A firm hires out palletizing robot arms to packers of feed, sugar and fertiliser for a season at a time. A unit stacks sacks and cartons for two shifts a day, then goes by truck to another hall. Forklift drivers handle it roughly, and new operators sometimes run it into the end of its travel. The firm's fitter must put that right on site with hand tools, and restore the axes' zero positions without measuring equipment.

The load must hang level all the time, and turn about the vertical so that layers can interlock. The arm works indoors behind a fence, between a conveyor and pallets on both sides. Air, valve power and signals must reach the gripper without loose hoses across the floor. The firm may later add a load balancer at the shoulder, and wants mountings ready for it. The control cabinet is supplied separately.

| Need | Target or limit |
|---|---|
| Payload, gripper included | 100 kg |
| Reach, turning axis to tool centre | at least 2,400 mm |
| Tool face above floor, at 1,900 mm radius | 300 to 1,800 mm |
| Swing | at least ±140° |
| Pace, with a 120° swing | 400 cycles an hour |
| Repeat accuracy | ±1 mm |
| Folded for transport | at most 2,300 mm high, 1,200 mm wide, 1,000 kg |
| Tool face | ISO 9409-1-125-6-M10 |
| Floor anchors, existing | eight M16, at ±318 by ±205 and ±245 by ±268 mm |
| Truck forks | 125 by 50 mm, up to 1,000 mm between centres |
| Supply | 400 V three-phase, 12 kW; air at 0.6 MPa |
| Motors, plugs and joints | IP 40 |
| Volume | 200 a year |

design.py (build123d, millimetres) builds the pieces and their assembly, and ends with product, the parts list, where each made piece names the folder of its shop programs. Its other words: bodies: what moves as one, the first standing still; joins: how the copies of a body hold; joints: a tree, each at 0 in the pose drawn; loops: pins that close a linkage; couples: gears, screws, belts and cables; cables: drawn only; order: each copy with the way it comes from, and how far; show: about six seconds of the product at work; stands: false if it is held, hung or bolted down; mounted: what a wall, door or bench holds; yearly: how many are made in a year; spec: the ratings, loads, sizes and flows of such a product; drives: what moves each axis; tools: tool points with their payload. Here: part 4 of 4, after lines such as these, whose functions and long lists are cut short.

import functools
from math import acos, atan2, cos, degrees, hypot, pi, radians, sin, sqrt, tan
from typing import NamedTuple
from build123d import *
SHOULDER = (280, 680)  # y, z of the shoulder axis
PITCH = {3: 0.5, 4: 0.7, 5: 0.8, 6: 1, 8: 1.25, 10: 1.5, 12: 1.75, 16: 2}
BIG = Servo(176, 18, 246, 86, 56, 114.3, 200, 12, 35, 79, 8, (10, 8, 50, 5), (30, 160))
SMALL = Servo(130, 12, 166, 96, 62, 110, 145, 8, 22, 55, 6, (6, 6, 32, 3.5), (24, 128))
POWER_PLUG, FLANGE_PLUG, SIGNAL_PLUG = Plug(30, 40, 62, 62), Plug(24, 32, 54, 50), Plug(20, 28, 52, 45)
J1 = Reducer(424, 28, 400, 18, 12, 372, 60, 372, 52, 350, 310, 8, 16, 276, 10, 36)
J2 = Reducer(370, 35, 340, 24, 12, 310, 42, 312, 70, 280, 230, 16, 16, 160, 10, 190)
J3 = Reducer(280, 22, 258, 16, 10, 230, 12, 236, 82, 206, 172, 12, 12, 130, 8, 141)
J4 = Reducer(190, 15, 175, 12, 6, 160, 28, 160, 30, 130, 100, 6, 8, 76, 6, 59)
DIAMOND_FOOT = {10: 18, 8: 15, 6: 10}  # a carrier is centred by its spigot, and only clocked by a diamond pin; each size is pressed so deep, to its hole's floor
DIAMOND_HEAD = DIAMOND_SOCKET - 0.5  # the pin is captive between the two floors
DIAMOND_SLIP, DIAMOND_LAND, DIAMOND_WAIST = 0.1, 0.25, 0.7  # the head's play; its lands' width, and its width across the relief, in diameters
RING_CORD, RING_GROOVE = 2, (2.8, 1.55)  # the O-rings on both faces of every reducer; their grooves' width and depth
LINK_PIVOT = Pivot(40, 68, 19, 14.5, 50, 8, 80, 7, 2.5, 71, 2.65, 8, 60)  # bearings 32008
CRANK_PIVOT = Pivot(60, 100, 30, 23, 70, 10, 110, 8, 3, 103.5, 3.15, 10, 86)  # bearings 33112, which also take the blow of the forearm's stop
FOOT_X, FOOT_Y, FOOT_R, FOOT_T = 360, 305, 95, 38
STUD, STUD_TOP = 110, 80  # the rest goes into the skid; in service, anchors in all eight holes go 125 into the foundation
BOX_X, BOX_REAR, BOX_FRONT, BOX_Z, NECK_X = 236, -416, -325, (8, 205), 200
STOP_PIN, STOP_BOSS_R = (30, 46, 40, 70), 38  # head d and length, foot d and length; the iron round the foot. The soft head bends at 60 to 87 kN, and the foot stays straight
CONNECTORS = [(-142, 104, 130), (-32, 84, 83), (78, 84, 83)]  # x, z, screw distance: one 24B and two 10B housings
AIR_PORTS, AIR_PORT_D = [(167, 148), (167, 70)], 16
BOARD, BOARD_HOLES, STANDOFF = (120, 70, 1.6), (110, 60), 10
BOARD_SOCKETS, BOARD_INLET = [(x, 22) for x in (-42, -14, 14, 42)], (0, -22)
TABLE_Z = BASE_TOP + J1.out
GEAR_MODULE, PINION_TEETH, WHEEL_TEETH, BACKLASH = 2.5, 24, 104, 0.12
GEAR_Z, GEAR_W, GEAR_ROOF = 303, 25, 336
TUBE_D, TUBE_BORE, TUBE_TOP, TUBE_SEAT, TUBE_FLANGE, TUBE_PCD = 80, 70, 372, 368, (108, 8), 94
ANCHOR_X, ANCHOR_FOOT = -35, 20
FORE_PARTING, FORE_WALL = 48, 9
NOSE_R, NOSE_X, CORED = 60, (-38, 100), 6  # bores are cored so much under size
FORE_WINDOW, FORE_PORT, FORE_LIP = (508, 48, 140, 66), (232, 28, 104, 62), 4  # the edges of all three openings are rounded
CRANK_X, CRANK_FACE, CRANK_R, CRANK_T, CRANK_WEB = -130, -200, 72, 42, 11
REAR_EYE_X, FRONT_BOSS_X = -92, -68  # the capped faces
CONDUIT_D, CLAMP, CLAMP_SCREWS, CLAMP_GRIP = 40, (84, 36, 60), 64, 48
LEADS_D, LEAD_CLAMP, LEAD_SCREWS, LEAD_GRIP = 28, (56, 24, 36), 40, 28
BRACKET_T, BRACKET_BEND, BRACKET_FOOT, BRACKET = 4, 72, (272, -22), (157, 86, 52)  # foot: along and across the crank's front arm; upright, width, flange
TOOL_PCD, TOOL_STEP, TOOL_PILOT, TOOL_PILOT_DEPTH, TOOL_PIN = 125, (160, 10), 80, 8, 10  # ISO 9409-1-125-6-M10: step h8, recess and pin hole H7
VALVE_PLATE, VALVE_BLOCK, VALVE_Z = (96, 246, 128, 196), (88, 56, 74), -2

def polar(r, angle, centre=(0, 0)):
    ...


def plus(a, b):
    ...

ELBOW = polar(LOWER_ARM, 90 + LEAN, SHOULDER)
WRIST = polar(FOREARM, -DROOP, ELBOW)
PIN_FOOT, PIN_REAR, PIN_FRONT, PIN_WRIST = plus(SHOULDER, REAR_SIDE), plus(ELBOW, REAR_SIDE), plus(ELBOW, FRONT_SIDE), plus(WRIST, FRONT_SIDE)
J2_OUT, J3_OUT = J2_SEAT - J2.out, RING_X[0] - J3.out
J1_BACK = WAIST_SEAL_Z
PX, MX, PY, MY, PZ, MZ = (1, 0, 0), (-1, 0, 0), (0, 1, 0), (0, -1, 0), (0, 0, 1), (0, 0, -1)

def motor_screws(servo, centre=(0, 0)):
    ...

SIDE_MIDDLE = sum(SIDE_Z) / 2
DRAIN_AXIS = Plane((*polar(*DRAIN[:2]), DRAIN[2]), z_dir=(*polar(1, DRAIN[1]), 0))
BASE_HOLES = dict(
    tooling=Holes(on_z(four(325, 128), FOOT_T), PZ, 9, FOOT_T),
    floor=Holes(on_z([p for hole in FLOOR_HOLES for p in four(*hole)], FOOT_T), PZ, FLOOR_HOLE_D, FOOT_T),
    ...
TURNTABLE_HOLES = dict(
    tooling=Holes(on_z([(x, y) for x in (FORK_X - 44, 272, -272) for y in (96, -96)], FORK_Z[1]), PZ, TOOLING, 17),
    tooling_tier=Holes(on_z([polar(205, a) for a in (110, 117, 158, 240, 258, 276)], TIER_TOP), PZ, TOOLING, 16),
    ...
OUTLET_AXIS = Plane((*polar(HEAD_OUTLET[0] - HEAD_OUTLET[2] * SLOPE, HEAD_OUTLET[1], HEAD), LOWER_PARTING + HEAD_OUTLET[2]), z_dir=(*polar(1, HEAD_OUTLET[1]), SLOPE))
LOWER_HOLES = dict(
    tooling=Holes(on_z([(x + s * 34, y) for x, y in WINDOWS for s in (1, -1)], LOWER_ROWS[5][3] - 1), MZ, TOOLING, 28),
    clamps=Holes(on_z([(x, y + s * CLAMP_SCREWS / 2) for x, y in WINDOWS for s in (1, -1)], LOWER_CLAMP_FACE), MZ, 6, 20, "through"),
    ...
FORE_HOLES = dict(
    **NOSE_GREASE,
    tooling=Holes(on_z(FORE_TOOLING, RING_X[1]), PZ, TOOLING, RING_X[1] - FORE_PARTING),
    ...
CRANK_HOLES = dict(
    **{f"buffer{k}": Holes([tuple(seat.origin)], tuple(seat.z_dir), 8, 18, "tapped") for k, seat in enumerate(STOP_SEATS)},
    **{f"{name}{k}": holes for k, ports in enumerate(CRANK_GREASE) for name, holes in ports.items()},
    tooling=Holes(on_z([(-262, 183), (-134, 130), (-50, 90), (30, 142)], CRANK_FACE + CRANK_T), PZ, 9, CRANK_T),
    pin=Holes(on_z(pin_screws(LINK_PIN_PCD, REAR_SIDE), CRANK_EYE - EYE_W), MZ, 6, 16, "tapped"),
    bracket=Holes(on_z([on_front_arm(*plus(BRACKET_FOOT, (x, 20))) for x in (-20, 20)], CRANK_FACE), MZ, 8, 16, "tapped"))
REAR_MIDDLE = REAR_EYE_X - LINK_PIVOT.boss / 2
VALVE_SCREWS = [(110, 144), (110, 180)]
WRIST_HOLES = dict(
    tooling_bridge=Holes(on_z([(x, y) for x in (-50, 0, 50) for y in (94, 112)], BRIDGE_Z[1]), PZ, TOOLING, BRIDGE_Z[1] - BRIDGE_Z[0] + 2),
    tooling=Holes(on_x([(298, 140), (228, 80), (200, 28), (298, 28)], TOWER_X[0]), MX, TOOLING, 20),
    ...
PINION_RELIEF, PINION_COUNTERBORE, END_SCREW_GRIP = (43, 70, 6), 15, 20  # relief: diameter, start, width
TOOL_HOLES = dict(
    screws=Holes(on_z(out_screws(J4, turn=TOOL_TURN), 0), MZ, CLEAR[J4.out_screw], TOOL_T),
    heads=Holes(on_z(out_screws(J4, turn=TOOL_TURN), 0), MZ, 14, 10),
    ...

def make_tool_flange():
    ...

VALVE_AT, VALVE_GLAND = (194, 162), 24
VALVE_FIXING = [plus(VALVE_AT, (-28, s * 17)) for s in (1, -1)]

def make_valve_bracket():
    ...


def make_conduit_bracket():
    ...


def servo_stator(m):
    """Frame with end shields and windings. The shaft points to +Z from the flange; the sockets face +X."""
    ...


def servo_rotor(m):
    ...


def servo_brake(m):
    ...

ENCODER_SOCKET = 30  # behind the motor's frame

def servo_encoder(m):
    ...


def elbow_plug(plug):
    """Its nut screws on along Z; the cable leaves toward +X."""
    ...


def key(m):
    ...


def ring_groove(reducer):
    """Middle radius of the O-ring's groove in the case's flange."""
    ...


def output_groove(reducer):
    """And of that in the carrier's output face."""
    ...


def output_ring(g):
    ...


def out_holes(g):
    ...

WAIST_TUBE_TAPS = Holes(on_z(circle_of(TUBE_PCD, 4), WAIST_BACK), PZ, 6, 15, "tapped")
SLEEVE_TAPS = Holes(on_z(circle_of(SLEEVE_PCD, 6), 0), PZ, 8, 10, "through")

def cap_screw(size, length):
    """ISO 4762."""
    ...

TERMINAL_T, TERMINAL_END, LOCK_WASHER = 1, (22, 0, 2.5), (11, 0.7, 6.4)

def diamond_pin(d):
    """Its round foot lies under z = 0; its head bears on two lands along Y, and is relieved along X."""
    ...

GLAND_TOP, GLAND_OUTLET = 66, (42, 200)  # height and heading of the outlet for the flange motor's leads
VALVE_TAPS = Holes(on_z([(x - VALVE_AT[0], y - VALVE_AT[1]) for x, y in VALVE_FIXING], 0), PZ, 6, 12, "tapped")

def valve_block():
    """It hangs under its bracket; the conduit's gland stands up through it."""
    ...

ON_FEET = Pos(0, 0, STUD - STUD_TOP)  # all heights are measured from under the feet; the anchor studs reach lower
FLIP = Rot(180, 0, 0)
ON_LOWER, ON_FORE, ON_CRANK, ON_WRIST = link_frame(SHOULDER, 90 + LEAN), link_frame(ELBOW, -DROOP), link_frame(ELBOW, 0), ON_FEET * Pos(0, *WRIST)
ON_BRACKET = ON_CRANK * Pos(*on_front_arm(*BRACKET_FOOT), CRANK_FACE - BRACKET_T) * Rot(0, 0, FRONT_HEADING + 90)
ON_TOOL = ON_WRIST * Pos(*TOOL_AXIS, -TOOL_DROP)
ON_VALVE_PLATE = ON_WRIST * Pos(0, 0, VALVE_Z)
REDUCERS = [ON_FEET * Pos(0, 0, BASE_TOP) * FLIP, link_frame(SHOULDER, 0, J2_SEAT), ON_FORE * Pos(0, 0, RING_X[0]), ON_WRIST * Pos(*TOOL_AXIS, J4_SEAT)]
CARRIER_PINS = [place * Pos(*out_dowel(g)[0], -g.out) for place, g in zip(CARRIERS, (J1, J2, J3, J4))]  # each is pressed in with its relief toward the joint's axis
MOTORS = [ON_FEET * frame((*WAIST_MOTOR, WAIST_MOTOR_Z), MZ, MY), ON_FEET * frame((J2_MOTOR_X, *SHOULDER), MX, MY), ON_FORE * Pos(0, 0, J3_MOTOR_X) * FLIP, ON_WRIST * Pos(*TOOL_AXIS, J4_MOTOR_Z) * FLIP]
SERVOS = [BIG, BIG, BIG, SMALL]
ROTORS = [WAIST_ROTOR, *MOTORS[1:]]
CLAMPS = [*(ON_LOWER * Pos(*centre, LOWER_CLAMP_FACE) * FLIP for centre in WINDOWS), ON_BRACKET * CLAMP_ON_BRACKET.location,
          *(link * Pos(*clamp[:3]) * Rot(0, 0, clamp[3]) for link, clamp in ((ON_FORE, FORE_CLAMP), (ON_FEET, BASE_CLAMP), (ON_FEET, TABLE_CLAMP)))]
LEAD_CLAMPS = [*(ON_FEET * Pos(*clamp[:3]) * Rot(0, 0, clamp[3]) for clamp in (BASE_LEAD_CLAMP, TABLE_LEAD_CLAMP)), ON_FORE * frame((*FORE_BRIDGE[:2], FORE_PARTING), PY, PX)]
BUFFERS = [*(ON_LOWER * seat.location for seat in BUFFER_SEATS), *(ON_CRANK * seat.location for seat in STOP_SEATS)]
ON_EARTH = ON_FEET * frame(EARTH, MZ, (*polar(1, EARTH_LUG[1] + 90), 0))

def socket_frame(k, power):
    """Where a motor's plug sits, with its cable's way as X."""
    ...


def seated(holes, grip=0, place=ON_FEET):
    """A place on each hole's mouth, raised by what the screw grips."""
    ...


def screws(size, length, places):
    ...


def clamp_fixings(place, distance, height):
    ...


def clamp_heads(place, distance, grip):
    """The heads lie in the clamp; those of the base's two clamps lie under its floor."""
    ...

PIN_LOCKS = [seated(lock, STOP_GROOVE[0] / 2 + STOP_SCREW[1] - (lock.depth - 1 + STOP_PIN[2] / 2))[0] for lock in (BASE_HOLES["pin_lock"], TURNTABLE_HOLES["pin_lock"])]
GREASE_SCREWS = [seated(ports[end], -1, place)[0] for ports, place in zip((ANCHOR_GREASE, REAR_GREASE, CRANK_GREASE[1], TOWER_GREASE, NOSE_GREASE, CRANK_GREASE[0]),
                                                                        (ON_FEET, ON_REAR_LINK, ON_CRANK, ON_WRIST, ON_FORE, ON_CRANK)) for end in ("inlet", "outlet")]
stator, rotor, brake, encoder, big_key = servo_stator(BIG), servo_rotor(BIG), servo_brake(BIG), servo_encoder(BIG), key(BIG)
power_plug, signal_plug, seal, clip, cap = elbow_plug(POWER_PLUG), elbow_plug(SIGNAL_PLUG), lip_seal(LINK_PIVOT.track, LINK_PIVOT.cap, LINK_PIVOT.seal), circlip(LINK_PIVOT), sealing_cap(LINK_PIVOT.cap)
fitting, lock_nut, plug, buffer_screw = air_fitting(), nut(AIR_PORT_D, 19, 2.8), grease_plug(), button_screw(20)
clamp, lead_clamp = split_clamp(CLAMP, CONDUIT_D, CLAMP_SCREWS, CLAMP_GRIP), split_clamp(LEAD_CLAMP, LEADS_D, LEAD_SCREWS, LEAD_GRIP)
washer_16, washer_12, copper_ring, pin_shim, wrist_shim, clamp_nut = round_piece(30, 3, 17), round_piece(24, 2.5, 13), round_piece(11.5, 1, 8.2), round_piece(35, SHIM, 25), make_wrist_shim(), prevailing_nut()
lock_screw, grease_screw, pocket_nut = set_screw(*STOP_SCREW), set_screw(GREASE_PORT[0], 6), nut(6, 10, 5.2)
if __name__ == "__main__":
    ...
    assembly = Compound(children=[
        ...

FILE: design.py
        REDUCERS[3] * output_ring(J4),  # Flange output O-ring-1
        *screws(J4.screw, 30, seated(WRIST_HOLES["reducer"], J4.flange, ON_WRIST)),  # Flange case screw
        ON_TOOL * make_tool_flange(),  # Tool flange-1
        CARRIER_PINS[3] * diamond_pin(J4.dowel),  # Dowel 6-1
        *screws(J4.out_screw, 25, seated(TOOL_HOLES["heads"], -TOOL_HOLES["heads"].depth, ON_TOOL)),  # Tool flange screw
        ON_VALVE_PLATE * make_valve_bracket(),  # Valve bracket-1
        ON_VALVE_PLATE * Pos(*VALVE_AT) * valve_block(),  # Valve block-1
        *screws(6, 14, [ON_VALVE_PLATE * Pos(*p, BRACKET_T) for p in VALVE_SCREWS + VALVE_FIXING]),  # Valve screw

        *[place * stator for place in MOTORS[:3]],  # Servo stator
        *[place * rotor for place in ROTORS[:3]],  # Servo rotor
        *[place * brake for place in MOTORS[:3]],  # Servo brake
        *[place * encoder for place in MOTORS[:3]],  # Servo encoder
        *[place * Pos(BIG.shaft_d / 2 - BIG.key[3], 0, 0) * big_key for place in ROTORS[:3]],  # Servo key
        *[place * Pos(0, 0, BIG.shaft_l + END_SCREW_GRIP) * copper_ring for place in ROTORS[:3]],  # Sealing ring
        *screws(BIG.end_screw, 40, [place * Pos(0, 0, BIG.shaft_l + END_SCREW_GRIP + 1) for place in ROTORS[:3]]),  # Input gear screw
        *screws(BIG.screw, 40, [place * Pos(*p, -BIG.flange) * FLIP for place in MOTORS[:3] for p in motor_screws(BIG)]),  # Servo screw
        MOTORS[3] * servo_stator(SMALL),  # Flange servo stator-1
        MOTORS[3] * servo_rotor(SMALL),  # Flange servo rotor-1
        MOTORS[3] * servo_brake(SMALL),  # Flange servo brake-1
        MOTORS[3] * servo_encoder(SMALL),  # Flange servo encoder-1
        MOTORS[3] * Pos(SMALL.shaft_d / 2 - SMALL.key[3], 0, 0) * key(SMALL),  # Flange servo key-1
        MOTORS[3] * Pos(0, 0, SMALL.shaft_l + END_SCREW_GRIP) * cap_screw(SMALL.end_screw, 35),  # Flange gear screw-1
        *screws(SMALL.screw, 30, seated(WRIST_HOLES["motor"], SMALL.flange, ON_WRIST)),  # Flange servo screw
        *[socket_frame(k, True) * power_plug for k in range(3)],  # Power plug
        socket_frame(3, True) * elbow_plug(FLANGE_PLUG),  # Flange power plug-1
        *[socket_frame(k, False) * signal_plug for k in range(4)],  # Small plug
        *[place * plug for place in seated(TURNTABLE_HOLES["waist_plugs"]) + seated(TURNTABLE_HOLES["shoulder_plugs"]) + seated(FORE_HOLES["plugs"], 0, ON_FORE)
          + seated(WRIST_HOLES["right_plug"], 0, ON_WRIST) + seated(WRIST_HOLES["left_plug"], 0, ON_WRIST) + seated(BASE_HOLES["drain"])
          + seated(LOWER_HOLES["hub_outlet"], 0, ON_LOWER) + seated(LOWER_HOLES["head_outlet"], 0, ON_LOWER)],  # Grease plug

        ON_BRACKET * make_conduit_bracket(),  # Conduit bracket-1
        *screws(8, 16, seated(CRANK_HOLES["bracket"], BRACKET_T, ON_CRANK)),  # Bracket screw
        *[place * clamp for place in CLAMPS],  # Conduit clamp
        *screws(6, 60, [head for place in CLAMPS for head in clamp_heads(place, CLAMP_SCREWS, CLAMP_GRIP)]),  # Clamp screw
        *[place * FLIP * clamp_nut for place in clamp_fixings(CLAMPS[2], CLAMP_SCREWS, -BRACKET_T)],  # Clamp nut
        *[place * lead_clamp for place in LEAD_CLAMPS],  # Lead clamp
        *screws(6, 40, [head for place in LEAD_CLAMPS for head in clamp_heads(place, LEAD_SCREWS, LEAD_GRIP)]),  # Lead clamp screw
        *[place * pocket_nut for place in clamp_fixings(CLAMPS[4], CLAMP_SCREWS, CLAMP_GRIP) + clamp_fixings(LEAD_CLAMPS[0], LEAD_SCREWS, LEAD_GRIP)],  # Base clamp nut
    ])


# ======== The product

ORANGE, BLACK = "#f5a000 paint", "black paint"


def copies(name, *numbers):
    return [f"{name}-{k}" for k in numbers]


def every(name, count, first=1):
    return copies(name, *range(first, first + count))


def made(material, finish):
    return {"material": material, "finish": finish}


def bought(name, finish, grams, material="steel", threads=(), **more):
    return {"bought": name, "finish": finish, "grams": grams, "material": material, **({"threads": list(threads)} if threads else {}), **more}


def thread(d, start, end, male=False, pitch=None):
    return {"male": male, "d": d, "pitch": pitch or PITCH[d], "from": list(start), "to": list(end)}


def tapped(*groups):
    return [thread(h.d, p, Vector(p) - Vector(h.out) * h.depth) for h in groups for p in h.at]


MADE = {
    "Base": made("cast iron", ORANGE), "Turntable": made("ductile iron", ORANGE), "Anchor": made("ductile iron", ORANGE),
    "Lower arm": made("aluminium A356", ORANGE), "Forearm": made("aluminium A356", ORANGE), "Wrist housing": made("aluminium A356", ORANGE),
    "Bell crank": made("ductile iron", ORANGE), "Rear link": made("ductile iron", ORANGE), "Front link": made("ductile iron", ORANGE),
    "Link pin": made("alloy steel 42CrMo4", ORANGE), "Wrist pin": made("alloy steel 42CrMo4", ORANGE), "Crank shaft": made("alloy steel 42CrMo4", "blackened steel"),
    "Pin washer": made("steel C45", "blackened steel"), "Crank washer": made("steel C45", "blackened steel"), "Stop pin": made("structural steel S355", "blackened steel"),
    "Waist pinion": made("case-hardening steel 16MnCr5", "ground steel"), "Centre gear": made("case-hardening steel 16MnCr5", "ground steel"),
    "Cable tube": made("mild steel S235", "blackened steel"), "Tool flange": made("steel C45", "blackened steel"),
    "Trunnion cap": made("mild steel S235", ORANGE), "Trunnion bar": made("mild steel S235", ORANGE), "Buffer": made("TPU", "#e4e61a rubber"),
    "Connector panel": made("mild steel S235", BLACK), "Side cover": made("steel DC01", BLACK), "Battery cover": made("steel DC01", BLACK),
    "Arm cover": made("steel DC01", BLACK), "Hub cover": made("steel DC01", BLACK), "Pocket plate": made("mild steel S235", BLACK), "Fork pocket": made("mild steel S235", BLACK),
    "Valve bracket": made("structural steel S355", ORANGE), "Conduit bracket": made("structural steel S355", BLACK), "Encoder board": made("FR4", "green plastic"),
    "Wrist shim": made("steel DC01", "blackened steel")}
BRIGHT, DARK = "zinc steel", "blackened steel"
SCREWS = {  # size, finish; all but the earth screw are set with medium threadlocker, and those of the drives and pivots are class 12.9
    "Panel screw": ("M6x12", BRIGHT), "Connector screw": ("M4x8", BRIGHT), "Side cover screw": ("M6x12", BRIGHT), "Board screw": ("M3x6", BRIGHT), "Earth screw": ("M6x12", BRIGHT),
    "Waist case screw": ("M12x50", ORANGE), "Waist carrier screw": ("M16x160", DARK), "Centre gear screw": ("M8x20", DARK), "Tube screw": ("M6x20", DARK),
    "Anchor screw": ("M10x40", ORANGE), "Trunnion screw": ("M12x45", ORANGE), "Pocket screw": ("M12x30", DARK), "Shoulder case screw": ("M12x60", DARK),
    "Shoulder carrier screw": ("M16x55", DARK), "Hub cover screw": ("M6x12", BRIGHT), "Arm cover screw": ("M5x12", BRIGHT), "Link pin screw": ("M6x16", ORANGE),
    "Elbow case screw": ("M10x40", DARK), "Elbow carrier screw": ("M12x60", DARK), "Crank shaft screw": ("M10x35", DARK), "Wrist pin screw": ("M6x16", ORANGE),
    "Flange case screw": ("M6x30", ORANGE), "Tool flange screw": ("M8x25", DARK), "Valve screw": ("M6x14", BRIGHT), "Input gear screw": ("M8x40", DARK),
    "Servo screw": ("M12x40", DARK), "Flange gear screw": ("M6x35", DARK), "Flange servo screw": ("M8x30", DARK), "Bracket screw": ("M8x16", BRIGHT), "Clamp screw": ("M6x60", BRIGHT),
    "Lead clamp screw": ("M6x40", BRIGHT)}


def servo_pieces(prefix, name, m, grams, encoder_finish):
    thread_d, place = m.socket
    socket = lambda d, x, z: [thread(d, (x, 0, z), (x + 13, 0, z), True, 1)]
    return {f"{prefix} stator": bought(name, BLACK, grams[0], threads=socket(thread_d, m.frame / 2 + 10, -place)),
            f"{prefix} rotor": bought(name, "ground steel", grams[1], threads=[thread(m.end_screw, (0, 0, m.shaft_l), (0, 0, m.shaft_l - 24))]),
            f"{prefix} brake": bought(name, DARK, grams[2]),
            f"{prefix} encoder": bought(name, encoder_finish, grams[3], "aluminium", socket(SIGNAL_PLUG.thread, m.encoder_d / 2 + 11, -m.length - ENCODER_SOCKET))}


def reducer_pieces(joint, g, torque, grams, finish, carrier_threads=None, input_threads=()):
    name = f"{'hollow ' * (g is J1)}cycloidal reducer {g.od} mm, {g.ratio} to 1, {torque}, with main bearings and output seal"
    return {f"{joint} reducer case": bought(name, finish, grams[0]), f"{joint} reducer carrier": bought(name, "ground steel", grams[1], threads=tapped(carrier_threads or out_holes(g))),
            f"{joint} reducer input": bought(name, "ground steel", grams[2], threads=input_threads),
            **{f"{joint} {ring}": bought(f"O-ring {2 * r - RING_CORD:.0f} x {RING_CORD}, NBR", "black rubber", round(r / 40), "rubber NBR")
               for ring, r in (("O-ring", ring_groove(g)), ("output O-ring", output_groove(g)))}}


def bearing_pieces(prefix, name, parts, grams):
    return {f"{prefix} {part}": bought(name, "ground steel", g, "bearing steel 100Cr6") for part, g in zip(parts, grams)}

PIECES = {
    **{name: {"folder": name.lower().replace(" ", "_"), **entry} for name, entry in MADE.items()},
    **{name: {"bought": f"ISO4762 {size}", "finish": finish} for name, (size, finish) in SCREWS.items()},
    "Pin screw": {"bought": "ISO10642 M8x25"}, "Crank washer screw": {"bought": "ISO10642 M10x30"}, "Standoff": {"bought": f"STANDOFF M3x{STANDOFF}"},
    "Anchor stud": {"bought": f"ROD M16x{STUD}", "finish": DARK}, "Anchor washer": {"bought": "ISO7089 M16"}, "Anchor nut": {"bought": "ISO4032 M16"},
    "Shoulder carrier washer": {"bought": "ISO7089 M16"}, "Elbow carrier washer": {"bought": "ISO7089 M12"},  # 300 HV: they spread the screws' load on the aluminium
    "Clamp nut": {"bought": "ISO7040 M6"}, "Buffer screw": {"bought": "ISO7380 M8x20", "finish": BRIGHT}, "Base clamp nut": {"bought": "ISO4032 M6"},
    "Pivot grease screw": {"bought": "ISO4026 M6x6", "finish": DARK}, "Stop pin screw": {"bought": "ISO4026 M8x20", "finish": DARK},  # set in thread sealant; with threadlocker
    "Dowel 8": {"bought": "ISO2338 8x24"},
    **{name: bought(f"diamond locating pin {d} x {DIAMOND_FOOT[d] + DIAMOND_HEAD}, foot r6, head {d - DIAMOND_SLIP:g} x {DIAMOND_HEAD}, hardened and ground", "ground steel", grams)
       for name, d, grams in (("Dowel 10", J1.dowel, 16), ("Diamond dowel 8", J3.dowel, 9), ("Dowel 6", J4.dowel, 4))},
    **servo_pieces("Servo", "AC servo motor 176 frame, 400 V, 5.5 kW, 35 N m at 1500 rpm, up to 3000 rpm, with thermal protector, 24 V brake of 50 N m, shaft seal and absolute encoder", BIG, (17300, 6200, 1500, 500), BLACK),
    **servo_pieces("Flange servo", "AC servo motor 130 frame, 400 V, 1.5 kW, 7.2 N m at 2000 rpm, up to 3000 rpm, with thermal protector, 24 V brake, shaft seal and absolute encoder", SMALL, (5200, 2000, 1100, 400), "#b01c2e paint"),
    **reducer_pieces("Waist", J1, "3100 N m at 15 rpm", (14500, 47000, 1900), ORANGE, WAIST_TUBE_TAPS, tapped(SLEEVE_TAPS)),
    **reducer_pieces("Shoulder", J2, "4900 N m at 15 rpm and 5500 N m at 10 rpm", (18000, 39000, 1300), DARK),
    **reducer_pieces("Elbow", J3, "2450 N m at 15 rpm", (8500, 20000, 900), DARK),
    **reducer_pieces("Flange", J4, "410 N m at 15 rpm", (3200, 5800, 300), ORANGE),
    "Servo key": bought("feather key 10 x 8 x 50, round ends", "bright steel", 30, "steel C45"),
    "Flange servo key": bought("feather key 6 x 6 x 32, round ends", "bright steel", 9, "steel C45"),
    **bearing_pieces("Pivot bearing", "taper roller bearing 32008, 40 x 68 x 19", ("cup", "cone"), (90, 180)),
    **bearing_pieces("Crank bearing", "taper roller bearing 33112, 60 x 100 x 30", ("cup", "cone"), (330, 590)),
    **bearing_pieces("Gear bearing", "deep groove ball bearing 61820, 100 x 125 x 13", ("outer ring", "inner ring"), (142, 165)),
    **bearing_pieces("Pinion bearing", "deep groove ball bearing 6010-2RS, 50 x 80 x 16, sealed and greased for life", ("outer ring", "inner ring"), (130, 135)),
    "Pivot circlip": bought("bore circlip DIN 472 68 x 2.5", DARK, 20, "spring steel", flexible=True),
    "Crank circlip": bought("bore circlip DIN 472 100 x 3", DARK, 42, "spring steel", flexible=True),
    "Lip seal": bought("rotary shaft seal 50 x 80 x 8, type A, nbr", "black rubber", 45, "rubber NBR"),
    "Crank seal": bought("rotary shaft seal 70 x 110 x 10, type A, nbr", "black rubber", 90, "rubber NBR"),
    "Waist seal": bought("rotary shaft seal 340 x 370 x 15, type A, nbr", "black rubber", 450, "rubber NBR"),
    "Pivot cap": bought("sealing end cap 80 x 8, NBR on steel", "black rubber", 50, "rubber NBR"),
    "Crank cap": bought("sealing end cap 110 x 8, NBR on steel", "black rubber", 95, "rubber NBR"),
    "Tube O-ring": bought("O-ring 74 x 3, NBR", "black rubber", 2, "rubber NBR"),
    "Tube grommet": bought("edge bush for a 70 mm bore, NBR", "black rubber", 9, "rubber NBR"),
    "Pin shim": bought("shim ring DIN 988 25 x 35 x 0.5", "bright steel", 2), "Crank shim": bought("shim ring DIN 988 45 x 55 x 0.5", "bright steel", 3),
    "Sealing ring": bought("copper ring DIN 7603 8 x 11.5 x 1", "copper", 0.5, "copper"),
    "Buffer sleeve": bought("flanged spacer 8.4 x 11 x 5", BRIGHT, 3),
    "Earth terminal": bought("crimp ring terminal for a 6 mm earth screw, 4 mm2", "zinc steel", 2, "copper"),
    "Earth washer": bought("serrated lock washer DIN 6798 A 6.4", BRIGHT, 0.4, "spring steel"),
    "Grease plug": bought("collar screw plug M10x1.5, steel, hexagon socket 5", ORANGE, 7, threads=[thread(10, (0, 0, 0), (0, 0, -8), True)]),
    "Power connector": bought("heavy-duty connector 24B, bulkhead housing with modular insert, 500 V, 9 poles 40 A and 15 poles 16 A", "light grey paint", 330, "aluminium"),
    "Signal connector": bought("heavy-duty connector 10B, bulkhead housing with 24-pole insert and screen clamp, coded A, inlet of the 5 V supply", "light grey paint", 210, "aluminium"),
    "Valve connector": bought("heavy-duty connector 10B, bulkhead housing with 10-pole insert, coded B, inlet of the 24 V supply", "light grey paint", 210, "aluminium"),
    "Air fitting": bought("bulkhead push-in fitting M16x1.5, 8 mm tube, 10 bar", "chrome", 45, "brass", [thread(AIR_PORT_D, (0, 0, 0), (0, 0, -18), True, 1.5)]),
    "Fitting nut": bought("hex lock nut M16x1.5, 19 across flats, 2.8 high", "chrome", 3, "brass", [thread(AIR_PORT_D, (0, 0, 0), (0, 0, 2.8), pitch=1.5)]),
    "Power plug": bought("keyed elbow plug, size 22, 6 poles, 500 V 46 A", "#1b2420 paint", 190, "aluminium", [thread(POWER_PLUG.thread, (0, 0, 0), (0, 0, 14), pitch=1)]),
    "Flange power plug": bought("keyed elbow plug, size 18, 6 poles, 500 V 23 A", "#1b2420 paint", 120, "aluminium", [thread(FLANGE_PLUG.thread, (0, 0, 0), (0, 0, 14), pitch=1)]),
    "Small plug": bought("keyed elbow plug, size 14, 10 poles, screened, 50 V 3 A", "#1b2420 paint", 80, "aluminium", [thread(SIGNAL_PLUG.thread, (0, 0, 0), (0, 0, 14), pitch=1)]),
    "Conduit clamp": bought("two-part conduit clamp for 40 mm", "black plastic", 120, "PA6"),
    "Lead clamp": bought("two-part cable clamp for 28 mm, with rubber lining", "black plastic", 35, "PA6"),
    "Valve block": bought("pair of 5/2 solenoid valves on a manifold with conduit gland, 24 V 2 x 3 W", "black plastic", 750, "aluminium", tapped(VALVE_TAPS))}


def servo(k):
    prefix, n = ("Servo", k) if k < 4 else ("Flange servo", 1)
    return [f"{prefix} {part}-{n}" for part in ("stator", "brake", "encoder")]


def rotor_of(k):
    return copies("Servo rotor", k) + copies("Servo key", k) + copies("Sealing ring", k) + copies("Input gear screw", k) if k < 4 else ["Flange servo rotor-1", "Flange servo key-1", "Flange gear screw-1"]


def greased(k):
    """The screws in the two grease ports of a pivot: the links' four, the nose, the crank's hub."""
    return copies("Pivot grease screw", 2 * k - 1, 2 * k)


def housed(k):
    """What sits in the housing of link pivot k."""
    return copies("Pivot bearing cup", 2 * k - 1, 2 * k) + [f"Pivot circlip-{k}", f"Lip seal-{k}", f"Pivot cap-{k}"]


def pinned(k):
    """What turns with the pin of link pivot k."""
    return copies("Pivot bearing cone", 2 * k - 1, 2 * k) + [f"Link pin-{k}", f"Pin shim-{k}", f"Pin washer-{k}", f"Pin screw-{k}"] + every("Link pin screw", 4, 4 * k - 3)


def clamped(*numbers):
    return [name for k in numbers for name in [f"Conduit clamp-{k}", *copies("Clamp screw", 2 * k - 1, 2 * k)]]


def lead_clamped(k):
    return [f"Lead clamp-{k}", *copies("Lead clamp screw", 2 * k - 1, 2 * k)]


def buffered(*numbers):
    return [f"{name}-{k}" for k in numbers for name in ("Buffer", "Buffer sleeve", "Buffer screw")]


BODIES = {
    "base": ["Base-1"],
    "turntable": ["Turntable-1", "Waist reducer carrier-1", "Stop pin-3", "Stop pin screw-2", "Cable tube-1", "Waist output O-ring-1", "Anchor-1", "Dowel 10-1", "Trunnion bar-1", "Shoulder reducer case-1", "Shoulder O-ring-1", "Lip seal-7",
                  *every("Waist carrier screw", J1.out_count), *every("Gear bearing outer ring", 2), *every("Tube screw", 4), *every("Anchor screw", 4), "Dowel 8-1", "Diamond dowel 8-1", *every("Trunnion cap", 2),
                  *every("Trunnion screw", 4), *every("Pocket plate", 2), *every("Fork pocket", 2), *every("Pocket screw", 8), *every("Shoulder case screw", J2.count), *servo(1), *servo(2),
                  *every("Servo screw", 8), *every("Power plug", 2), *every("Small plug", 2), *every("Grease plug", 4), *every("Tube O-ring", 2), *every("Tube grommet", 2), *housed(1), *clamped(6),
                  *lead_clamped(2), *greased(1), "Pinion bearing outer ring-1"],
    "centre gear": ["Centre gear-1", "Waist reducer input-1", *every("Centre gear screw", 6), *every("Gear bearing inner ring", 2)],
    "waist rotor": [*rotor_of(1), "Waist pinion-1", "Pinion bearing inner ring-1"],
    "shoulder rotor": [*rotor_of(2), "Shoulder reducer input-1"],
    "lower arm": ["Lower arm-1", "Shoulder reducer carrier-1", "Elbow reducer carrier-1", "Dowel 10-2", "Diamond dowel 8-2", "Hub cover-1", "Crank shaft-1", "Crank washer-1", "Crank washer screw-1",
                  *every("Shoulder carrier screw", J2.out_count), *every("Elbow carrier screw", J3.out_count), *every("Hub cover screw", 6), *every("Arm cover", 2), *every("Arm cover screw", 8),
                  "Shoulder output O-ring-1", "Elbow output O-ring-1", "Crank shim-1", *every("Shoulder carrier washer", J2.out_count), *every("Elbow carrier washer", J3.out_count),
                  *buffered(1, 2, 3, 4), *copies("Grease plug", 10, 11), *every("Crank shaft screw", 6), *every("Crank bearing cone", 2), *clamped(1, 2)],
    "forearm": ["Forearm-1", "Elbow reducer case-1", "Elbow O-ring-1", "Power plug-3", "Small plug-3", *every("Elbow case screw", J3.count), *servo(3), *every("Servo screw", 4, 9), *every("Grease plug", 2, 5),
                *copies("Lip seal", 5, 6, 8), *copies("Pivot bearing cup", 9, 10), *copies("Pivot circlip", 5, 6), *clamped(4), *lead_clamped(3), *greased(5)],
    "elbow rotor": [*rotor_of(3), "Elbow reducer input-1"],
    "bell crank": ["Bell crank-1", "Crank circlip-1", "Crank seal-1", "Crank cap-1", "Conduit bracket-1", *every("Crank bearing cup", 2), *every("Bracket screw", 2), *pinned(2), *housed(3), *clamped(3),
                   *every("Clamp nut", 2), *buffered(5, 6), *greased(3), *greased(6)],
    "rear link": ["Rear link-1", *greased(2), *pinned(1), *housed(2)],
    "front link": ["Front link-1", *pinned(3), *pinned(4)],
    "wrist": ["Wrist housing-1", "Flange reducer case-1", "Flange O-ring-1", "Valve bracket-1", "Valve block-1", *every("Wrist pin", 2), *every("Wrist shim", 2), *every("Wrist pin screw", 8),
              *copies("Pivot bearing cone", 9, 10), *every("Flange case screw", J4.count), *every("Valve screw", 4), *servo(4), *every("Flange servo screw", 4), "Small plug-4", "Flange power plug-1",
              *every("Grease plug", 2, 7), *housed(4), *greased(4)],
    "flange rotor": [*rotor_of(4), "Flange reducer input-1"],
    "flange": ["Tool flange-1", "Flange reducer carrier-1", "Flange output O-ring-1", "Dowel 6-1", *every("Tool flange screw", J4.out_count)]}

HOUSINGS = ["Anchor-1", "Rear link-1", "Bell crank-1", "Wrist housing-1"]
PRESSED = {  # into or onto each piece
    "Base-1": ["Waist seal-1"], "Battery cover-1": every("Standoff", 4), "Cable tube-1": every("Tube grommet", 2),
    "Turntable-1": ["Dowel 10-1", "Dowel 8-1", "Diamond dowel 8-1", "Lip seal-7"],
    "Waist reducer input-1": ["Gear bearing inner ring-1"], "Centre gear-1": ["Gear bearing inner ring-2"], "Waist pinion-1": ["Pinion bearing inner ring-1"],
    "Lower arm-1": ["Dowel 10-2", "Diamond dowel 8-2"], "Bell crank-1": [*every("Crank bearing cup", 2), "Crank seal-1", "Crank cap-1"],
    "Forearm-1": [*copies("Lip seal", 5, 6, 8), *copies("Pivot bearing cup", 9, 10)], "Tool flange-1": ["Dowel 6-1"]}
JOINS = [*([piece, host, "press"] for host, pieces in PRESSED.items() for piece in pieces),
         *([piece, HOUSINGS[k - 1], "press"] for k in range(1, 5) for piece in housed(k) if "circlip" not in piece),
         *([f"Pivot circlip-{k}", host, "snap"] for k, host in enumerate([*HOUSINGS, "Forearm-1", "Forearm-1"], 1)), ["Crank circlip-1", "Bell crank-1", "snap"],
         ["Stop pin-2", "Base-1", "rests"],  # the spare stands in its socket on the connector box
         *([f"Fork pocket-{k}", f"Pocket plate-{k}", "weld"] for k in (1, 2))]  # MAG fillet welds


def hinge(name, on, moves, at, axis, **more):
    return {"name": name, "type": "hinge", "on": on, "moves": moves, "at": list(at), "axis": list(axis), **more}


def spot(*point):
    """A point of the robot, measured from under its feet."""
    return list((ON_FEET * Pos(*point)).position)


TOOL_POINT = tuple(ON_TOOL.position)
# The ranges are the controller's; past them the waist's two pins meet and bend, and the lugs of shoulder and elbow meet their buffers.
# The forearm's lugs also meet the two buffers on the level bell crank, 2 degrees past its own limits and wherever the shoulder stands, so the front link is never struck.
JOINTS = [
    hinge("waist", "base", "turntable", spot(0, 0, TABLE_Z), PZ, range=[-160, 160]),
    # the controller also keeps the forearm between 103 degrees down and 18 up
    hinge("shoulder", "turntable", "lower arm", spot(J2_OUT, *SHOULDER), MX, range=[-5, 115], after={"elbow": 40}),
    hinge("elbow", "lower arm", "forearm", spot(J3_OUT, *ELBOW), PX, range=[-2, 100], after={"shoulder": 60}),
    hinge("wrist pivot", "forearm", "wrist", spot(sum(NOSE_X) / 2, *WRIST), PX),
    hinge("flange", "wrist", "flange", TOOL_POINT, PZ, range=[-360, 360]),
    hinge("crank pivot", "lower arm", "bell crank", spot(CRANK_X - CRANK_PIVOT.boss / 2, *ELBOW), PX),
    hinge("rear link pivot", "turntable", "rear link", spot(ANCHOR_X - LINK_PIVOT.boss / 2, *PIN_FOOT), PX),
    hinge("front link pivot", "bell crank", "front link", spot(FRONT_BOSS_X - LINK_PIVOT.boss / 2, *PIN_FRONT), PX),
    hinge("centre gear", "turntable", "centre gear", spot(0, 0, GEAR_Z), PZ),
    hinge("waist rotor", "turntable", "waist rotor", MOTORS[0].position, PZ),
    hinge("shoulder rotor", "turntable", "shoulder rotor", MOTORS[1].position, MX),
    hinge("elbow rotor", "forearm", "elbow rotor", MOTORS[2].position, PX),
    hinge("flange rotor", "wrist", "flange rotor", MOTORS[3].position, PZ)]


def geared(follows, drive, ratio, joint):
    return {"follows": follows, "drive": drive, "ratio": ratio, "between": [f"{joint} reducer input-1", f"{joint} reducer carrier-1"], "unit": True}


def put(names, way=None, travel=60, **more):
    return {"put": [names] if isinstance(names, str) else names, **({"from": list(way), "travel": travel} if way else {}), **more}


def way_of(place, local=PZ):
    return tuple(round(v, 5) for v in (place * Pos(local)).position - place.position)


def back(way):
    return tuple(-v for v in way)


def group(name, steps, way, travel):
    return [{"group": name, "steps": steps}, put(f"@{name}", way, travel)]


def bearing(prefix, k):
    return [f"{prefix} bearing cup-{k}", f"{prefix} bearing cone-{k}"]


def fill_housing(k):
    """Each cone is packed with grease before it goes in."""
    return [put(f"Pivot circlip-{k}", PX, 40), put(bearing("Pivot", 2 * k - 1), PX, 35), put(bearing("Pivot", 2 * k), MX, 35), put(f"Lip seal-{k}", MX, 12)]


def grease(k):
    """A shut pivot is filled through its inlet until grease comes from its outlet; then both are closed."""
    return [put(name, way_of(place), 15) for name, place in zip(greased(k), GREASE_SCREWS[2 * k - 2:])]


def stop_pin_in(k, way, *locks):
    return [put(f"Stop pin-{k}", way, STOP_PIN[3] + 5), *(put(f"Stop pin screw-{n}", way_of(PIN_LOCKS[n - 1]), 40) for n in locks)]


def base_clamp_in(clamp, nuts):
    """The clamp goes in by the panel's opening with its nuts in their pockets, and is screwed from below."""
    return [{"group": clamp[0], "steps": [put(clamp[0]), put(nuts, PZ, 20)]}, put(f"@{clamp[0]}", path=[[0, 0, 10], [0, -200, 0]]), put(clamp[1:], MZ, 75)]


def pin_up(k):
    return [put(f"Link pin-{k}", MX, 110), put(every("Link pin screw", 4, 4 * k - 3), MX, 25), put(f"Pin shim-{k}", PX, 15), put(f"Pin washer-{k}", PX, 15), put(f"Pin screw-{k}", PX, 30), put(f"Pivot cap-{k}", PX, 12)]


def reducer(joint, way, travel, count):
    return [put(f"{joint} O-ring-1", way, travel), put([f"{joint} reducer case-1", f"{joint} reducer carrier-1"], way, travel), put(every(f"{joint} case screw", count), way, 65),
            put(f"{joint} output O-ring-1", way, 20)]


def motor(k, gear, name):
    """Its flange is set on liquid gasket."""
    shaft, (rotor_copy, key_copy, *fastening) = way_of(MOTORS[k - 1]), rotor_of(k)
    steps = [put([*servo(k), rotor_copy]), put(key_copy, way_of(ROTORS[k - 1], PX), 15), put(gear, shaft, 85), *(put(part, shaft, 130) for part in fastening)]
    return [*group(name, steps, back(shaft), 215), put(every("Servo screw", 4, 4 * k - 3) if k < 4 else every("Flange servo screw", 4), back(shaft), SERVOS[k - 1].length + 110)]


def clamp_on(k):
    return [put(part, way_of(CLAMPS[k - 1]), 70) for part in (clamped(k)[0], clamped(k)[1:])]


def lead_clamp_on(k):
    return [put(part, way_of(LEAD_CLAMPS[k - 1]), 55) for part in (lead_clamped(k)[0], lead_clamped(k)[1:])]


def buffers_on(*numbers):
    return [put(part, way_of(BUFFERS[k - 1]), 40) for k in numbers for part in buffered(k)]


ORDER = [  # it is built on a stand that is open below; each reducer is filled with grease through its plugs at the end
    put("Base-1"), *stop_pin_in(1, PZ, 1), *stop_pin_in(2, PZ), *base_clamp_in(clamped(5), copies("Base clamp nut", 1, 2)), *base_clamp_in(lead_clamped(1), copies("Base clamp nut", 3, 4)),
    *(put(f"Earth {part}-1", MZ, 60) for part in ("terminal", "washer", "screw")), put("Grease plug-9", tuple(DRAIN_AXIS.z_dir), 20),
    put("Waist seal-1", PZ, 85), *reducer("Waist", PZ, 80, J1.count),
    # both bearings are pressed on at the bench, by their inner rings; the lower one's outer ring then slides into the carrier
    *group("centre gear", [put("Waist reducer input-1"), put(["Gear bearing outer ring-1", "Gear bearing inner ring-1"], MZ, 70), put("Centre gear-1", PZ, 20),
                           put(every("Centre gear screw", 6), PZ, 35), put(["Gear bearing outer ring-2", "Gear bearing inner ring-2"], PZ, 20)], PZ, 70),
    *group("turntable", [put("Turntable-1"), *stop_pin_in(3, MZ, 2), put("Dowel 10-1", MZ, 35), put(["Dowel 8-1", "Diamond dowel 8-1"], PZ, 20), put("Lip seal-7", PX, 20),
                         put(copies("Grease plug", 1, 2), PZ, 540), put(copies("Grease plug", 3, 4), PX, 240)], PZ, 120),
    put(every("Waist carrier screw", J1.out_count), MZ, 165),
    *group("cable tube", [put("Cable tube-1"), put("Tube O-ring-2", PZ, 200), put("Tube O-ring-1", PZ, 20), put("Tube grommet-1", PZ, 15), put("Tube grommet-2", MZ, 15)], MZ, 225), put(every("Tube screw", 4), MZ, 25),
    *clamp_on(6), *lead_clamp_on(2),
    *group("anchor", [put("Anchor-1"), *fill_housing(1)], PZ, 30), put(every("Anchor screw", 4), PZ, 45),
    *group("trunnion", [put("Trunnion bar-1"), put("Trunnion cap-1", PX, 30), put("Trunnion cap-2", MX, 30)], MY, 40), put(every("Trunnion screw", 4), MY, 50),
    *reducer("Shoulder", MX, 115, J2.count),
    *group("lower arm", [put("Lower arm-1"), put(["Dowel 10-2", "Diamond dowel 8-2"], PX, 100), put(every("Arm cover", 2), PX, 100), put(every("Arm cover screw", 8), PX, 110),
                         *buffers_on(1, 2, 3, 4), put("Grease plug-10", MX, 150), put("Grease plug-11", way_of(ON_LOWER * OUTLET_AXIS.location), 20)], MX, 150),
    put(every("Shoulder carrier washer", J2.out_count), MX, 145), put(every("Shoulder carrier screw", J2.out_count), MX, 195), put("Hub cover-1", MX, 20), put(every("Hub cover screw", 6), MX, 20),
    *group("forearm", [put("Forearm-1"), put("Lip seal-8", PX, 60), *lead_clamp_on(3), *reducer("Elbow", MX, 40, J3.count),
                       *(put(part, way, 40) for k, way in ((5, PX), (6, MX)) for part in (f"Pivot circlip-{k}", bearing("Pivot", k + 4), f"Lip seal-{k}"))], PX, 100),
    put(every("Elbow carrier washer", J3.out_count), MX, 40), put(every("Elbow carrier screw", J3.out_count), MX, 95), put("Crank shaft-1", MX, 40), put(every("Crank shaft screw", 6), MX, 70),
    {"group": "bell crank", "steps": [put("Bell crank-1"), put("Crank circlip-1", MX, 55), put(bearing("Crank", 1), MX, 50), put(bearing("Crank", 2), PX, 50), put("Crank seal-1", PX, 15),
                                      *fill_housing(3), *buffers_on(5, 6)]},
    put("@bell crank", MX, 260, turn={"at": spot(CRANK_X, *ELBOW), "axis": list(PX), "angle": 40}),  # it goes on with its front arm raised, so that its stop passes the lower arm
    put("Crank shim-1", MX, 15), put("Crank washer-1", MX, 15), put("Crank washer screw-1", MX, 35), put("Crank cap-1", MX, 12),
    *group("wrist", [put("Wrist housing-1"), *fill_housing(4), *reducer("Flange", MZ, 40, J4.count),
                     *group("tool flange", [put("Tool flange-1"), put("Dowel 6-1", PZ, 20)], MZ, 20), put(every("Tool flange screw", J4.out_count), MZ, 40)], PY, 140),
    *(put(f"Wrist {part}-{k}", way, 95) for k, way in ((1, PX), (2, MX)) for part in ("shim", "pin")), put(every("Wrist pin screw", 4), PX, 25), put(every("Wrist pin screw", 4, 5), MX, 25),
    *group("rear link", [put("Rear link-1"), *fill_housing(2)], (0, -0.96, 0.28), 130), *pin_up(1), *pin_up(2),
    put("Front link-1", MX, 80), *pin_up(3), *pin_up(4), *(step for k in range(1, 7) for step in grease(k)),
    {"group": "pinion", "steps": [put("Waist pinion-1"), put(["Pinion bearing outer ring-1", "Pinion bearing inner ring-1"], PZ, 125)]},
    *motor(1, "@pinion", "waist motor"), *motor(2, "Shoulder reducer input-1", "shoulder motor"), *motor(3, "Elbow reducer input-1", "elbow motor"), *motor(4, "Flange reducer input-1", "flange motor"),
    put(copies("Grease plug", 5, 6, 7), PX, 330), put("Grease plug-8", MX, 100),
    *(put(f"Small plug-{k + 1}", way_of(socket_frame(k, False)), 20) for k in range(4)),
    *(put(f"Power plug-{k + 1}" if k < 3 else "Flange power plug-1", way_of(socket_frame(k, True)), 20) for k in range(4)),
    *group("valves", [put("Valve bracket-1"), put("Valve block-1", MZ, 70), put(copies("Valve screw", 3, 4), PZ, 20)], PZ, 15), put(copies("Valve screw", 1, 2), PZ, 20),
    put("Conduit bracket-1", MX, 80), put(every("Bracket screw", 2), MX, 20),
    *(step for k in range(1, 5) for step in clamp_on(k)), put(every("Clamp nut", 2), way_of(CLAMPS[2], MZ), 15),
    *group("panel", [put("Connector panel-1"), put(["Power connector-1", "Signal connector-1", "Valve connector-1", *every("Air fitting", 2)], MY, 30), put(every("Connector screw", 12), MY, 35), put(every("Fitting nut", 2), PY, 20)], MY, 30),
    put(every("Panel screw", 8), MY, 20),
    *group("battery cover", [put("Battery cover-1"), put(every("Standoff", 4), PX, 15), put("Encoder board-1", MX, 15), put(every("Board screw", 4), MX, 10)], PX, 40),
    put(every("Side cover screw", 4), PX, 20), put("Side cover-1", MX, 20), put(every("Side cover screw", 4, 5), MX, 20),
    *(step for k, way in ((1, PX), (2, MX)) for step in [*group(f"pocket {k}", [put(f"Pocket plate-{k}"), put(f"Fork pocket-{k}", way, 20)], way, 30), put(every("Pocket screw", 4, 4 * k - 3), way, 35)]),
    put(every("Anchor stud", 4), MZ, 85), put(every("Anchor washer", 4), PZ, 210), put(every("Anchor nut", 4), PZ, 210)]  # the robot is set down over the studs


def via(body, place, local=(0, 0, 0), way=PX):
    return [body, [round(v, 1) for v in (place * Pos(local)).position], list(way_of(place, way))]


def route(body, *points):
    """Points with their headings, in the robot's coordinates."""
    return [[body, spot(*p), list(way)] for p, way in points]


def into_plug(body, k, power):
    plug = SIGNAL_PLUG if not power else POWER_PLUG if k < 3 else FLANGE_PLUG
    return via(body, socket_frame(k, power), (plug.drop, 0, plug.reach - 2), MX)


def through_clamp(body, k):
    return [via(body, CLAMPS[k], (x, 0, CLAMP[2] / 2)) for x in (-CLAMP[1] / 2, CLAMP[1] / 2)]


def through_lead_clamp(body, k, across=0, up=0):
    return [via(body, LEAD_CLAMPS[k], (x, across, LEAD_CLAMP[2] / 2 + up)) for x in (-LEAD_CLAMP[1] / 2, LEAD_CLAMP[1] / 2)]


def up_the_tube(lane):
    """lane is the cable's place in the waist's tube."""
    return route("base", ((*lane, J1_BACK - 12), PZ)) + route("turntable", ((*lane, TUBE_TOP + 4), PZ))


def through_waist(lane, across, up):
    """A lead of waist or shoulder: it twists between its two clamps."""
    return [*through_lead_clamp("base", 0, across, up), *route("base", ((lane[0] + 4, lane[1] - 115, 42 + up), PY)), *up_the_tube(lane), *through_lead_clamp("turntable", 1, across, up)]


def cable(d, *parts, finish="black rubber"):
    return {"d": d, "finish": finish, "through": [point for part in parts for point in part]}


def behind(k, dx=0, dz=0):
    """The wiring side of connector k."""
    return CONNECTORS[k][0] + dx, BOX_REAR + 12, CONNECTORS[k][1] + dz


def on_board(socket):
    return FOOT_X - 20, socket[0], SIDE_MIDDLE - socket[1]


def into_harness(across, up=0):
    return [via("base", CLAMPS[4], (-CLAMP[1] / 2, across, CLAMP[2] / 2 + up))]


def from_harness(across, up=0):
    return [via("forearm", CLAMPS[3], (CLAMP[1] / 2, across, CLAMP[2] / 2 + up))]


def near_wrist(*points):
    return [via("wrist", ON_WRIST, p, way) for p, way in points]


#   Drives 1 to 3: 400 V, 21 A rated, 40 A peak (69 N m) -> the power connector's 40 A poles -> plugs of the waist and elbow motors by 4 x 2.5 mm2, of the shoulder motor by 4 x 4 mm2.
#   Drive 4: 400 V, 4.5 A rated, 13 A peak -> its 16 A poles -> 4 x 1 mm2 -> the flange motor's plug, which fits no encoder.
#   Brakes: 24 V, 1.2 A each (flange 0.7 A), one relay output each -> its 16 A poles -> a pair in each motor's power lead.
#   Encoders: 5 V, 0.15 A each, RS-485 to their drive -> signal connector -> encoder board (1.1 A fuse, 3.6 V cell) -> each encoder's plug; the screens pass the board on pins of their own.
#   Thermal protectors: a pair in each encoder lead, put in series on the board -> signal connector -> a 24 V input that stops the drives.
#   Valves: 24 V, 2 x 0.13 A from two outputs, and four gripper inputs -> valve connector -> valve block.
#   Air: 0.6 MPa from the two fittings to the valve block, in 8 mm tubes.
#   Earth: from the power connector to its own screw in the base, on bare iron, and as a core of every power lead to each motor's frame.
HARNESS = [  # the seven leads and tubes for elbow and wrist fill half of this conduit; they are drawn on its middle line
    *through_clamp("base", 4), *route("base", ((-48, -122, 32), (0.35, 1, 0))), *up_the_tube((-11, 0)), *through_clamp("turntable", 5), *route("turntable", ((-262, 230, 505), (-0.15, 1, 0))),
    via("lower arm", ON_LOWER, (-20, -150, -262), (1, -0.35, 0)), *through_clamp("lower arm", 0), *through_clamp("lower arm", 1),
    *route("bell crank", ((-243, -520, 1570), (0, -0.5, 1)), ((-275, -545, 1790), (-0.35, 0.45, 1)), ((-310, -370, 1920), (0.25, 0.85, 0.45))), *through_clamp("bell crank", 2),
    *route("forearm", ((60, -375, 2050), (1, -0.3, 0.2)), ((255, -350, 2010), (0.6, 0.5, -0.65)), ((205, -255, 1850), (-0.55, 0.35, -0.8))), *through_clamp("forearm", 3)]
GLAND = plus(VALVE_AT, (VALVE_GLAND, 0))
FORE_CONDUIT = [  # five of them go on in a smaller conduit, in by the forearm's port, to the clamp under its slot
    *from_harness(0, -4), via("forearm", ON_FORE, (FORE_PORT[0] - 2, FORE_PORT[1] + 10, 100), (0.49, -0.63, -0.61)), via("forearm", ON_FORE, (350, -20, FORE_PARTING + 4), (1, 0, -0.06)),
    *through_lead_clamp("forearm", 2)]
WRIST_LOOP = [  # they rise out of the slot and cross the wrist pivot without the conduit, in an S that is the slack for its swing
    via("forearm", ON_FORE, (1197, 73, 31), (0.3, 0.63, -0.72)), *near_wrist(((-23, 166, 99), (0.21, 0.44, 0.87)))]
ARCH_R, ARCH_END = 110, 120  # a second length of that conduit stands in the valve block's gland and arches over to take them
ARCH_POINTS = [(polar(ARCH_R, angle, (GLAND[0] - ARCH_R, VALVE_Z + GLAND_TOP + 2)), polar(1, angle - 90)) for angle in range(ARCH_END, -1, -30)]
ARCH = near_wrist(*(((x, GLAND[1], z), (dx, 0, dz)) for (x, z), (dx, dz) in ARCH_POINTS))
WRIST_HARNESS = FORE_CONDUIT + WRIST_LOOP + ARCH
FROM_GLAND = near_wrist(((*polar(30, GLAND_OUTLET[1], GLAND), VALVE_Z + GLAND_OUTLET[0]), (*polar(1, GLAND_OUTLET[1]), 0)))
INTO_BLOCK = near_wrist(((*GLAND, VALVE_Z + 20), MZ))
TO_HARNESS = [  # diameter, and the way from the base's connectors and board: power and encoder of elbow and flange, valves, air
    (13, route("base", (behind(0, 0, -18), PY)) + into_harness(-10, 6)),
    (7, route("base", (on_board(BOARD_SOCKETS[2]), MX), ((70, -50, 70), (-0.6, -0.8, 0.1)), ((-20, -270, 110), (-0.2, -1, 0)), ((-75, -350, 85), (-1, 0, -0.5))) + into_harness(4, 12)),
    (10, route("base", (behind(0, 0, -40), PY)) + into_harness(-8, -6)),
    (7, route("base", (on_board(BOARD_SOCKETS[3]), MX), ((70, -35, 60), (-0.6, -0.8, 0.1)), ((-8, -270, 100), (-0.2, -1, 0)), ((-75, -360, 72), (-1, 0, -0.5))) + into_harness(2, -6)),
    (7, route("base", (behind(2), PY), ((10, -360, 62), (-1, 0, -0.1))) + into_harness(10, -6)),
    *((8, route("base", ((x, BOX_REAR + 15, z), PY), ((70, -350, 42 + z / 8), (-1, 0, -0.1)), ((-60, -345, 38 + z / 12), (-1, 0, 0))) + into_harness(10, 3 - 16 * k)) for k, (x, z) in enumerate(AIR_PORTS))]
FROM_HARNESS = [  # the same leads, on to their plugs; cable ties aren't drawn
    [*from_harness(-10, 6), via("forearm", ON_FORE, (165, -20, 160), (-0.15, -1, 0.1)), via("forearm", ON_FORE, (135, -130, 195), (0, -0.3, 1)), into_plug("forearm", 2, True)],
    [*from_harness(4, 12), via("forearm", ON_FORE, (200, 0, 200), (0, -1, 0.7)), via("forearm", ON_FORE, (150, -105, 305), (-0.4, -0.3, 0.85)), into_plug("forearm", 2, False)],
    [*WRIST_HARNESS, *FROM_GLAND, *near_wrist(((158, 146, 40), MX)), into_plug("wrist", 3, True)],
    [*WRIST_HARNESS, *FROM_GLAND, *near_wrist(((135, 135, 80), (-0.6, 0, 0.8))), into_plug("wrist", 3, False)],
    *[WRIST_HARNESS + INTO_BLOCK] * 3]
CABLES = [
    cable(CONDUIT_D, HARNESS),
    *(cable(d, before, HARNESS[1:-1], after, finish="blue plastic" if k > 4 else "black rubber") for k, ((d, before), after) in enumerate(zip(TO_HARNESS, FROM_HARNESS))),
    cable(LEADS_D, FORE_CONDUIT),
    cable(LEADS_D, ARCH, INTO_BLOCK),
    cable(13, route("base", (behind(0, 0, 18), PY), ((-40, -362, 85), (1, 0, -0.4))), through_waist((21, -8), -8, 0),
          route("turntable", ((275, -90, 455), (0.05, -1, -0.1)), ((205, -215, 460), (-0.7, -0.5, 0.4))), [into_plug("turntable", 0, True)]),
    cable(15, route("base", (behind(0, 0, 36), PY), ((-45, -350, 102), (1, 0, -0.5))), through_waist((21, 8), 7, 0),
          route("turntable", ((280, 62, 455), (1, 0.1, 0.05)), ((338, 105, 535), (-0.1, 0.25, 1))), [into_plug("turntable", 1, True)]),
    cable(7, route("base", (on_board(BOARD_SOCKETS[0]), MX), ((140, -110, 50), (-0.2, -1, 0)), ((110, -330, 45), (-0.4, -1, 0))), through_waist((19, 22), -1, -11),
          route("turntable", ((292, -90, 442), (0.05, -1, 0)), ((225, -235, 480), (-0.5, -0.3, 0.8)), ((172, -204, 640), (-0.45, 0.1, 1))), [into_plug("turntable", 0, False)]),
    cable(7, route("base", (on_board(BOARD_SOCKETS[1]), MX), ((130, -100, 62), (-0.2, -1, 0)), ((105, -325, 60), (-0.4, -1, 0))), through_waist((8, 28), -1, 11),
          route("turntable", ((285, 80, 510), (1, 0.6, 0.5)), ((385, 160, 560), (1, 0.4, 0.5))), [into_plug("turntable", 1, False)]),
    cable(12, route("base", (behind(1), PY), ((70, -150, 100), (0.6, 0.8, 0)), (on_board(BOARD_INLET), PX))),
    cable(4, route("base", (behind(0, -8, -30), PY), ((-165, -260, 50), PY)), [via("base", ON_EARTH, TERMINAL_END, MX)], finish="#7fb000 plastic")]

product = {
    "name": "Four-axis palletizing robot, 100 kg",
    "yearly": 200,
    "pieces": PIECES,
    "bodies": BODIES,
    "joins": JOINS,
    "joints": JOINTS,
    "loops": [{"between": ["rear link", "bell crank"], "at": spot(REAR_MIDDLE, *PIN_REAR), "axis": PX},
              {"between": ["front link", "wrist"], "at": spot(FRONT_BOSS_X - LINK_PIVOT.boss / 2, *PIN_WRIST), "axis": PX}],
    "couples": [geared("centre gear", "waist", J1.ratio, "Waist"),
                {"follows": "waist rotor", "drive": "centre gear", "ratio": -WHEEL_TEETH / PINION_TEETH, "between": ["Waist pinion-1", "Centre gear-1"]},
                geared("shoulder rotor", "shoulder", J2.ratio, "Shoulder"), geared("elbow rotor", "elbow", -J3.ratio, "Elbow"), geared("flange rotor", "flange", J4.ratio, "Flange")],
    # rated: the motor's torque through its gearing at 90 %, or the reducer's own rating where that is less; the shoulder's at 10 rpm, which is above its mean speed in a cycle
    # speed: the top one, in degrees a second; the controller holds the loaded elbow to 60, which is 10 rpm
    "drives": [{"joint": joint, "by": [servo(k)[0], rotor_of(k)[0]], "rated": rated, "peak": peak, "speed": speed, "brake": True}
               for k, (joint, rated, peak, speed) in enumerate([("waist", 3100, 7800, 115), ("shoulder", 5500, 11800, 94), ("elbow", 2450, 6100, 127), ("flange", 380, 1000, 299)], 1)],
    "tools": [{"on": "Tool flange-1", "at": TOOL_POINT, "payload_kg": 100}],
    "cables": CABLES,
    "order": ORDER,
    # pick a sack from the conveyor, lift it, swing to the pallet, turn it, set it down and come back
    "show": [{"move": {"shoulder": 62, "elbow": 48}, "seconds": 1.3},
             {"move": {"shoulder": 35, "elbow": 62}, "seconds": 0.8},
             {"move": {"waist": 120, "flange": 180}, "seconds": 1.5},
             {"move": {"shoulder": 82, "elbow": 80}, "seconds": 0.9},
             {"move": {"shoulder": 35, "elbow": 55}, "seconds": 0.8},
             {"move": {"waist": 0, "flange": 0, "shoulder": 0, "elbow": 0}, "seconds": 1.5}],
    "stands": False,
    "mounted": ["Base-1", *every("Anchor stud", 4)],
    "spec": {"grams": 830000,
             "volts": 400, "watts": 12000,
             "ip": 40,  # of its motors, plugs and joints; the base and the hollow links are open to the air, and it works behind a fence
             "loads": [{"on": "Tool flange-1", "newtons": 981, "way": MZ, "at": TOOL_POINT}],
             "mates": [["Tool flange-1", f"PCD {TOOL_PCD}"]]},
}
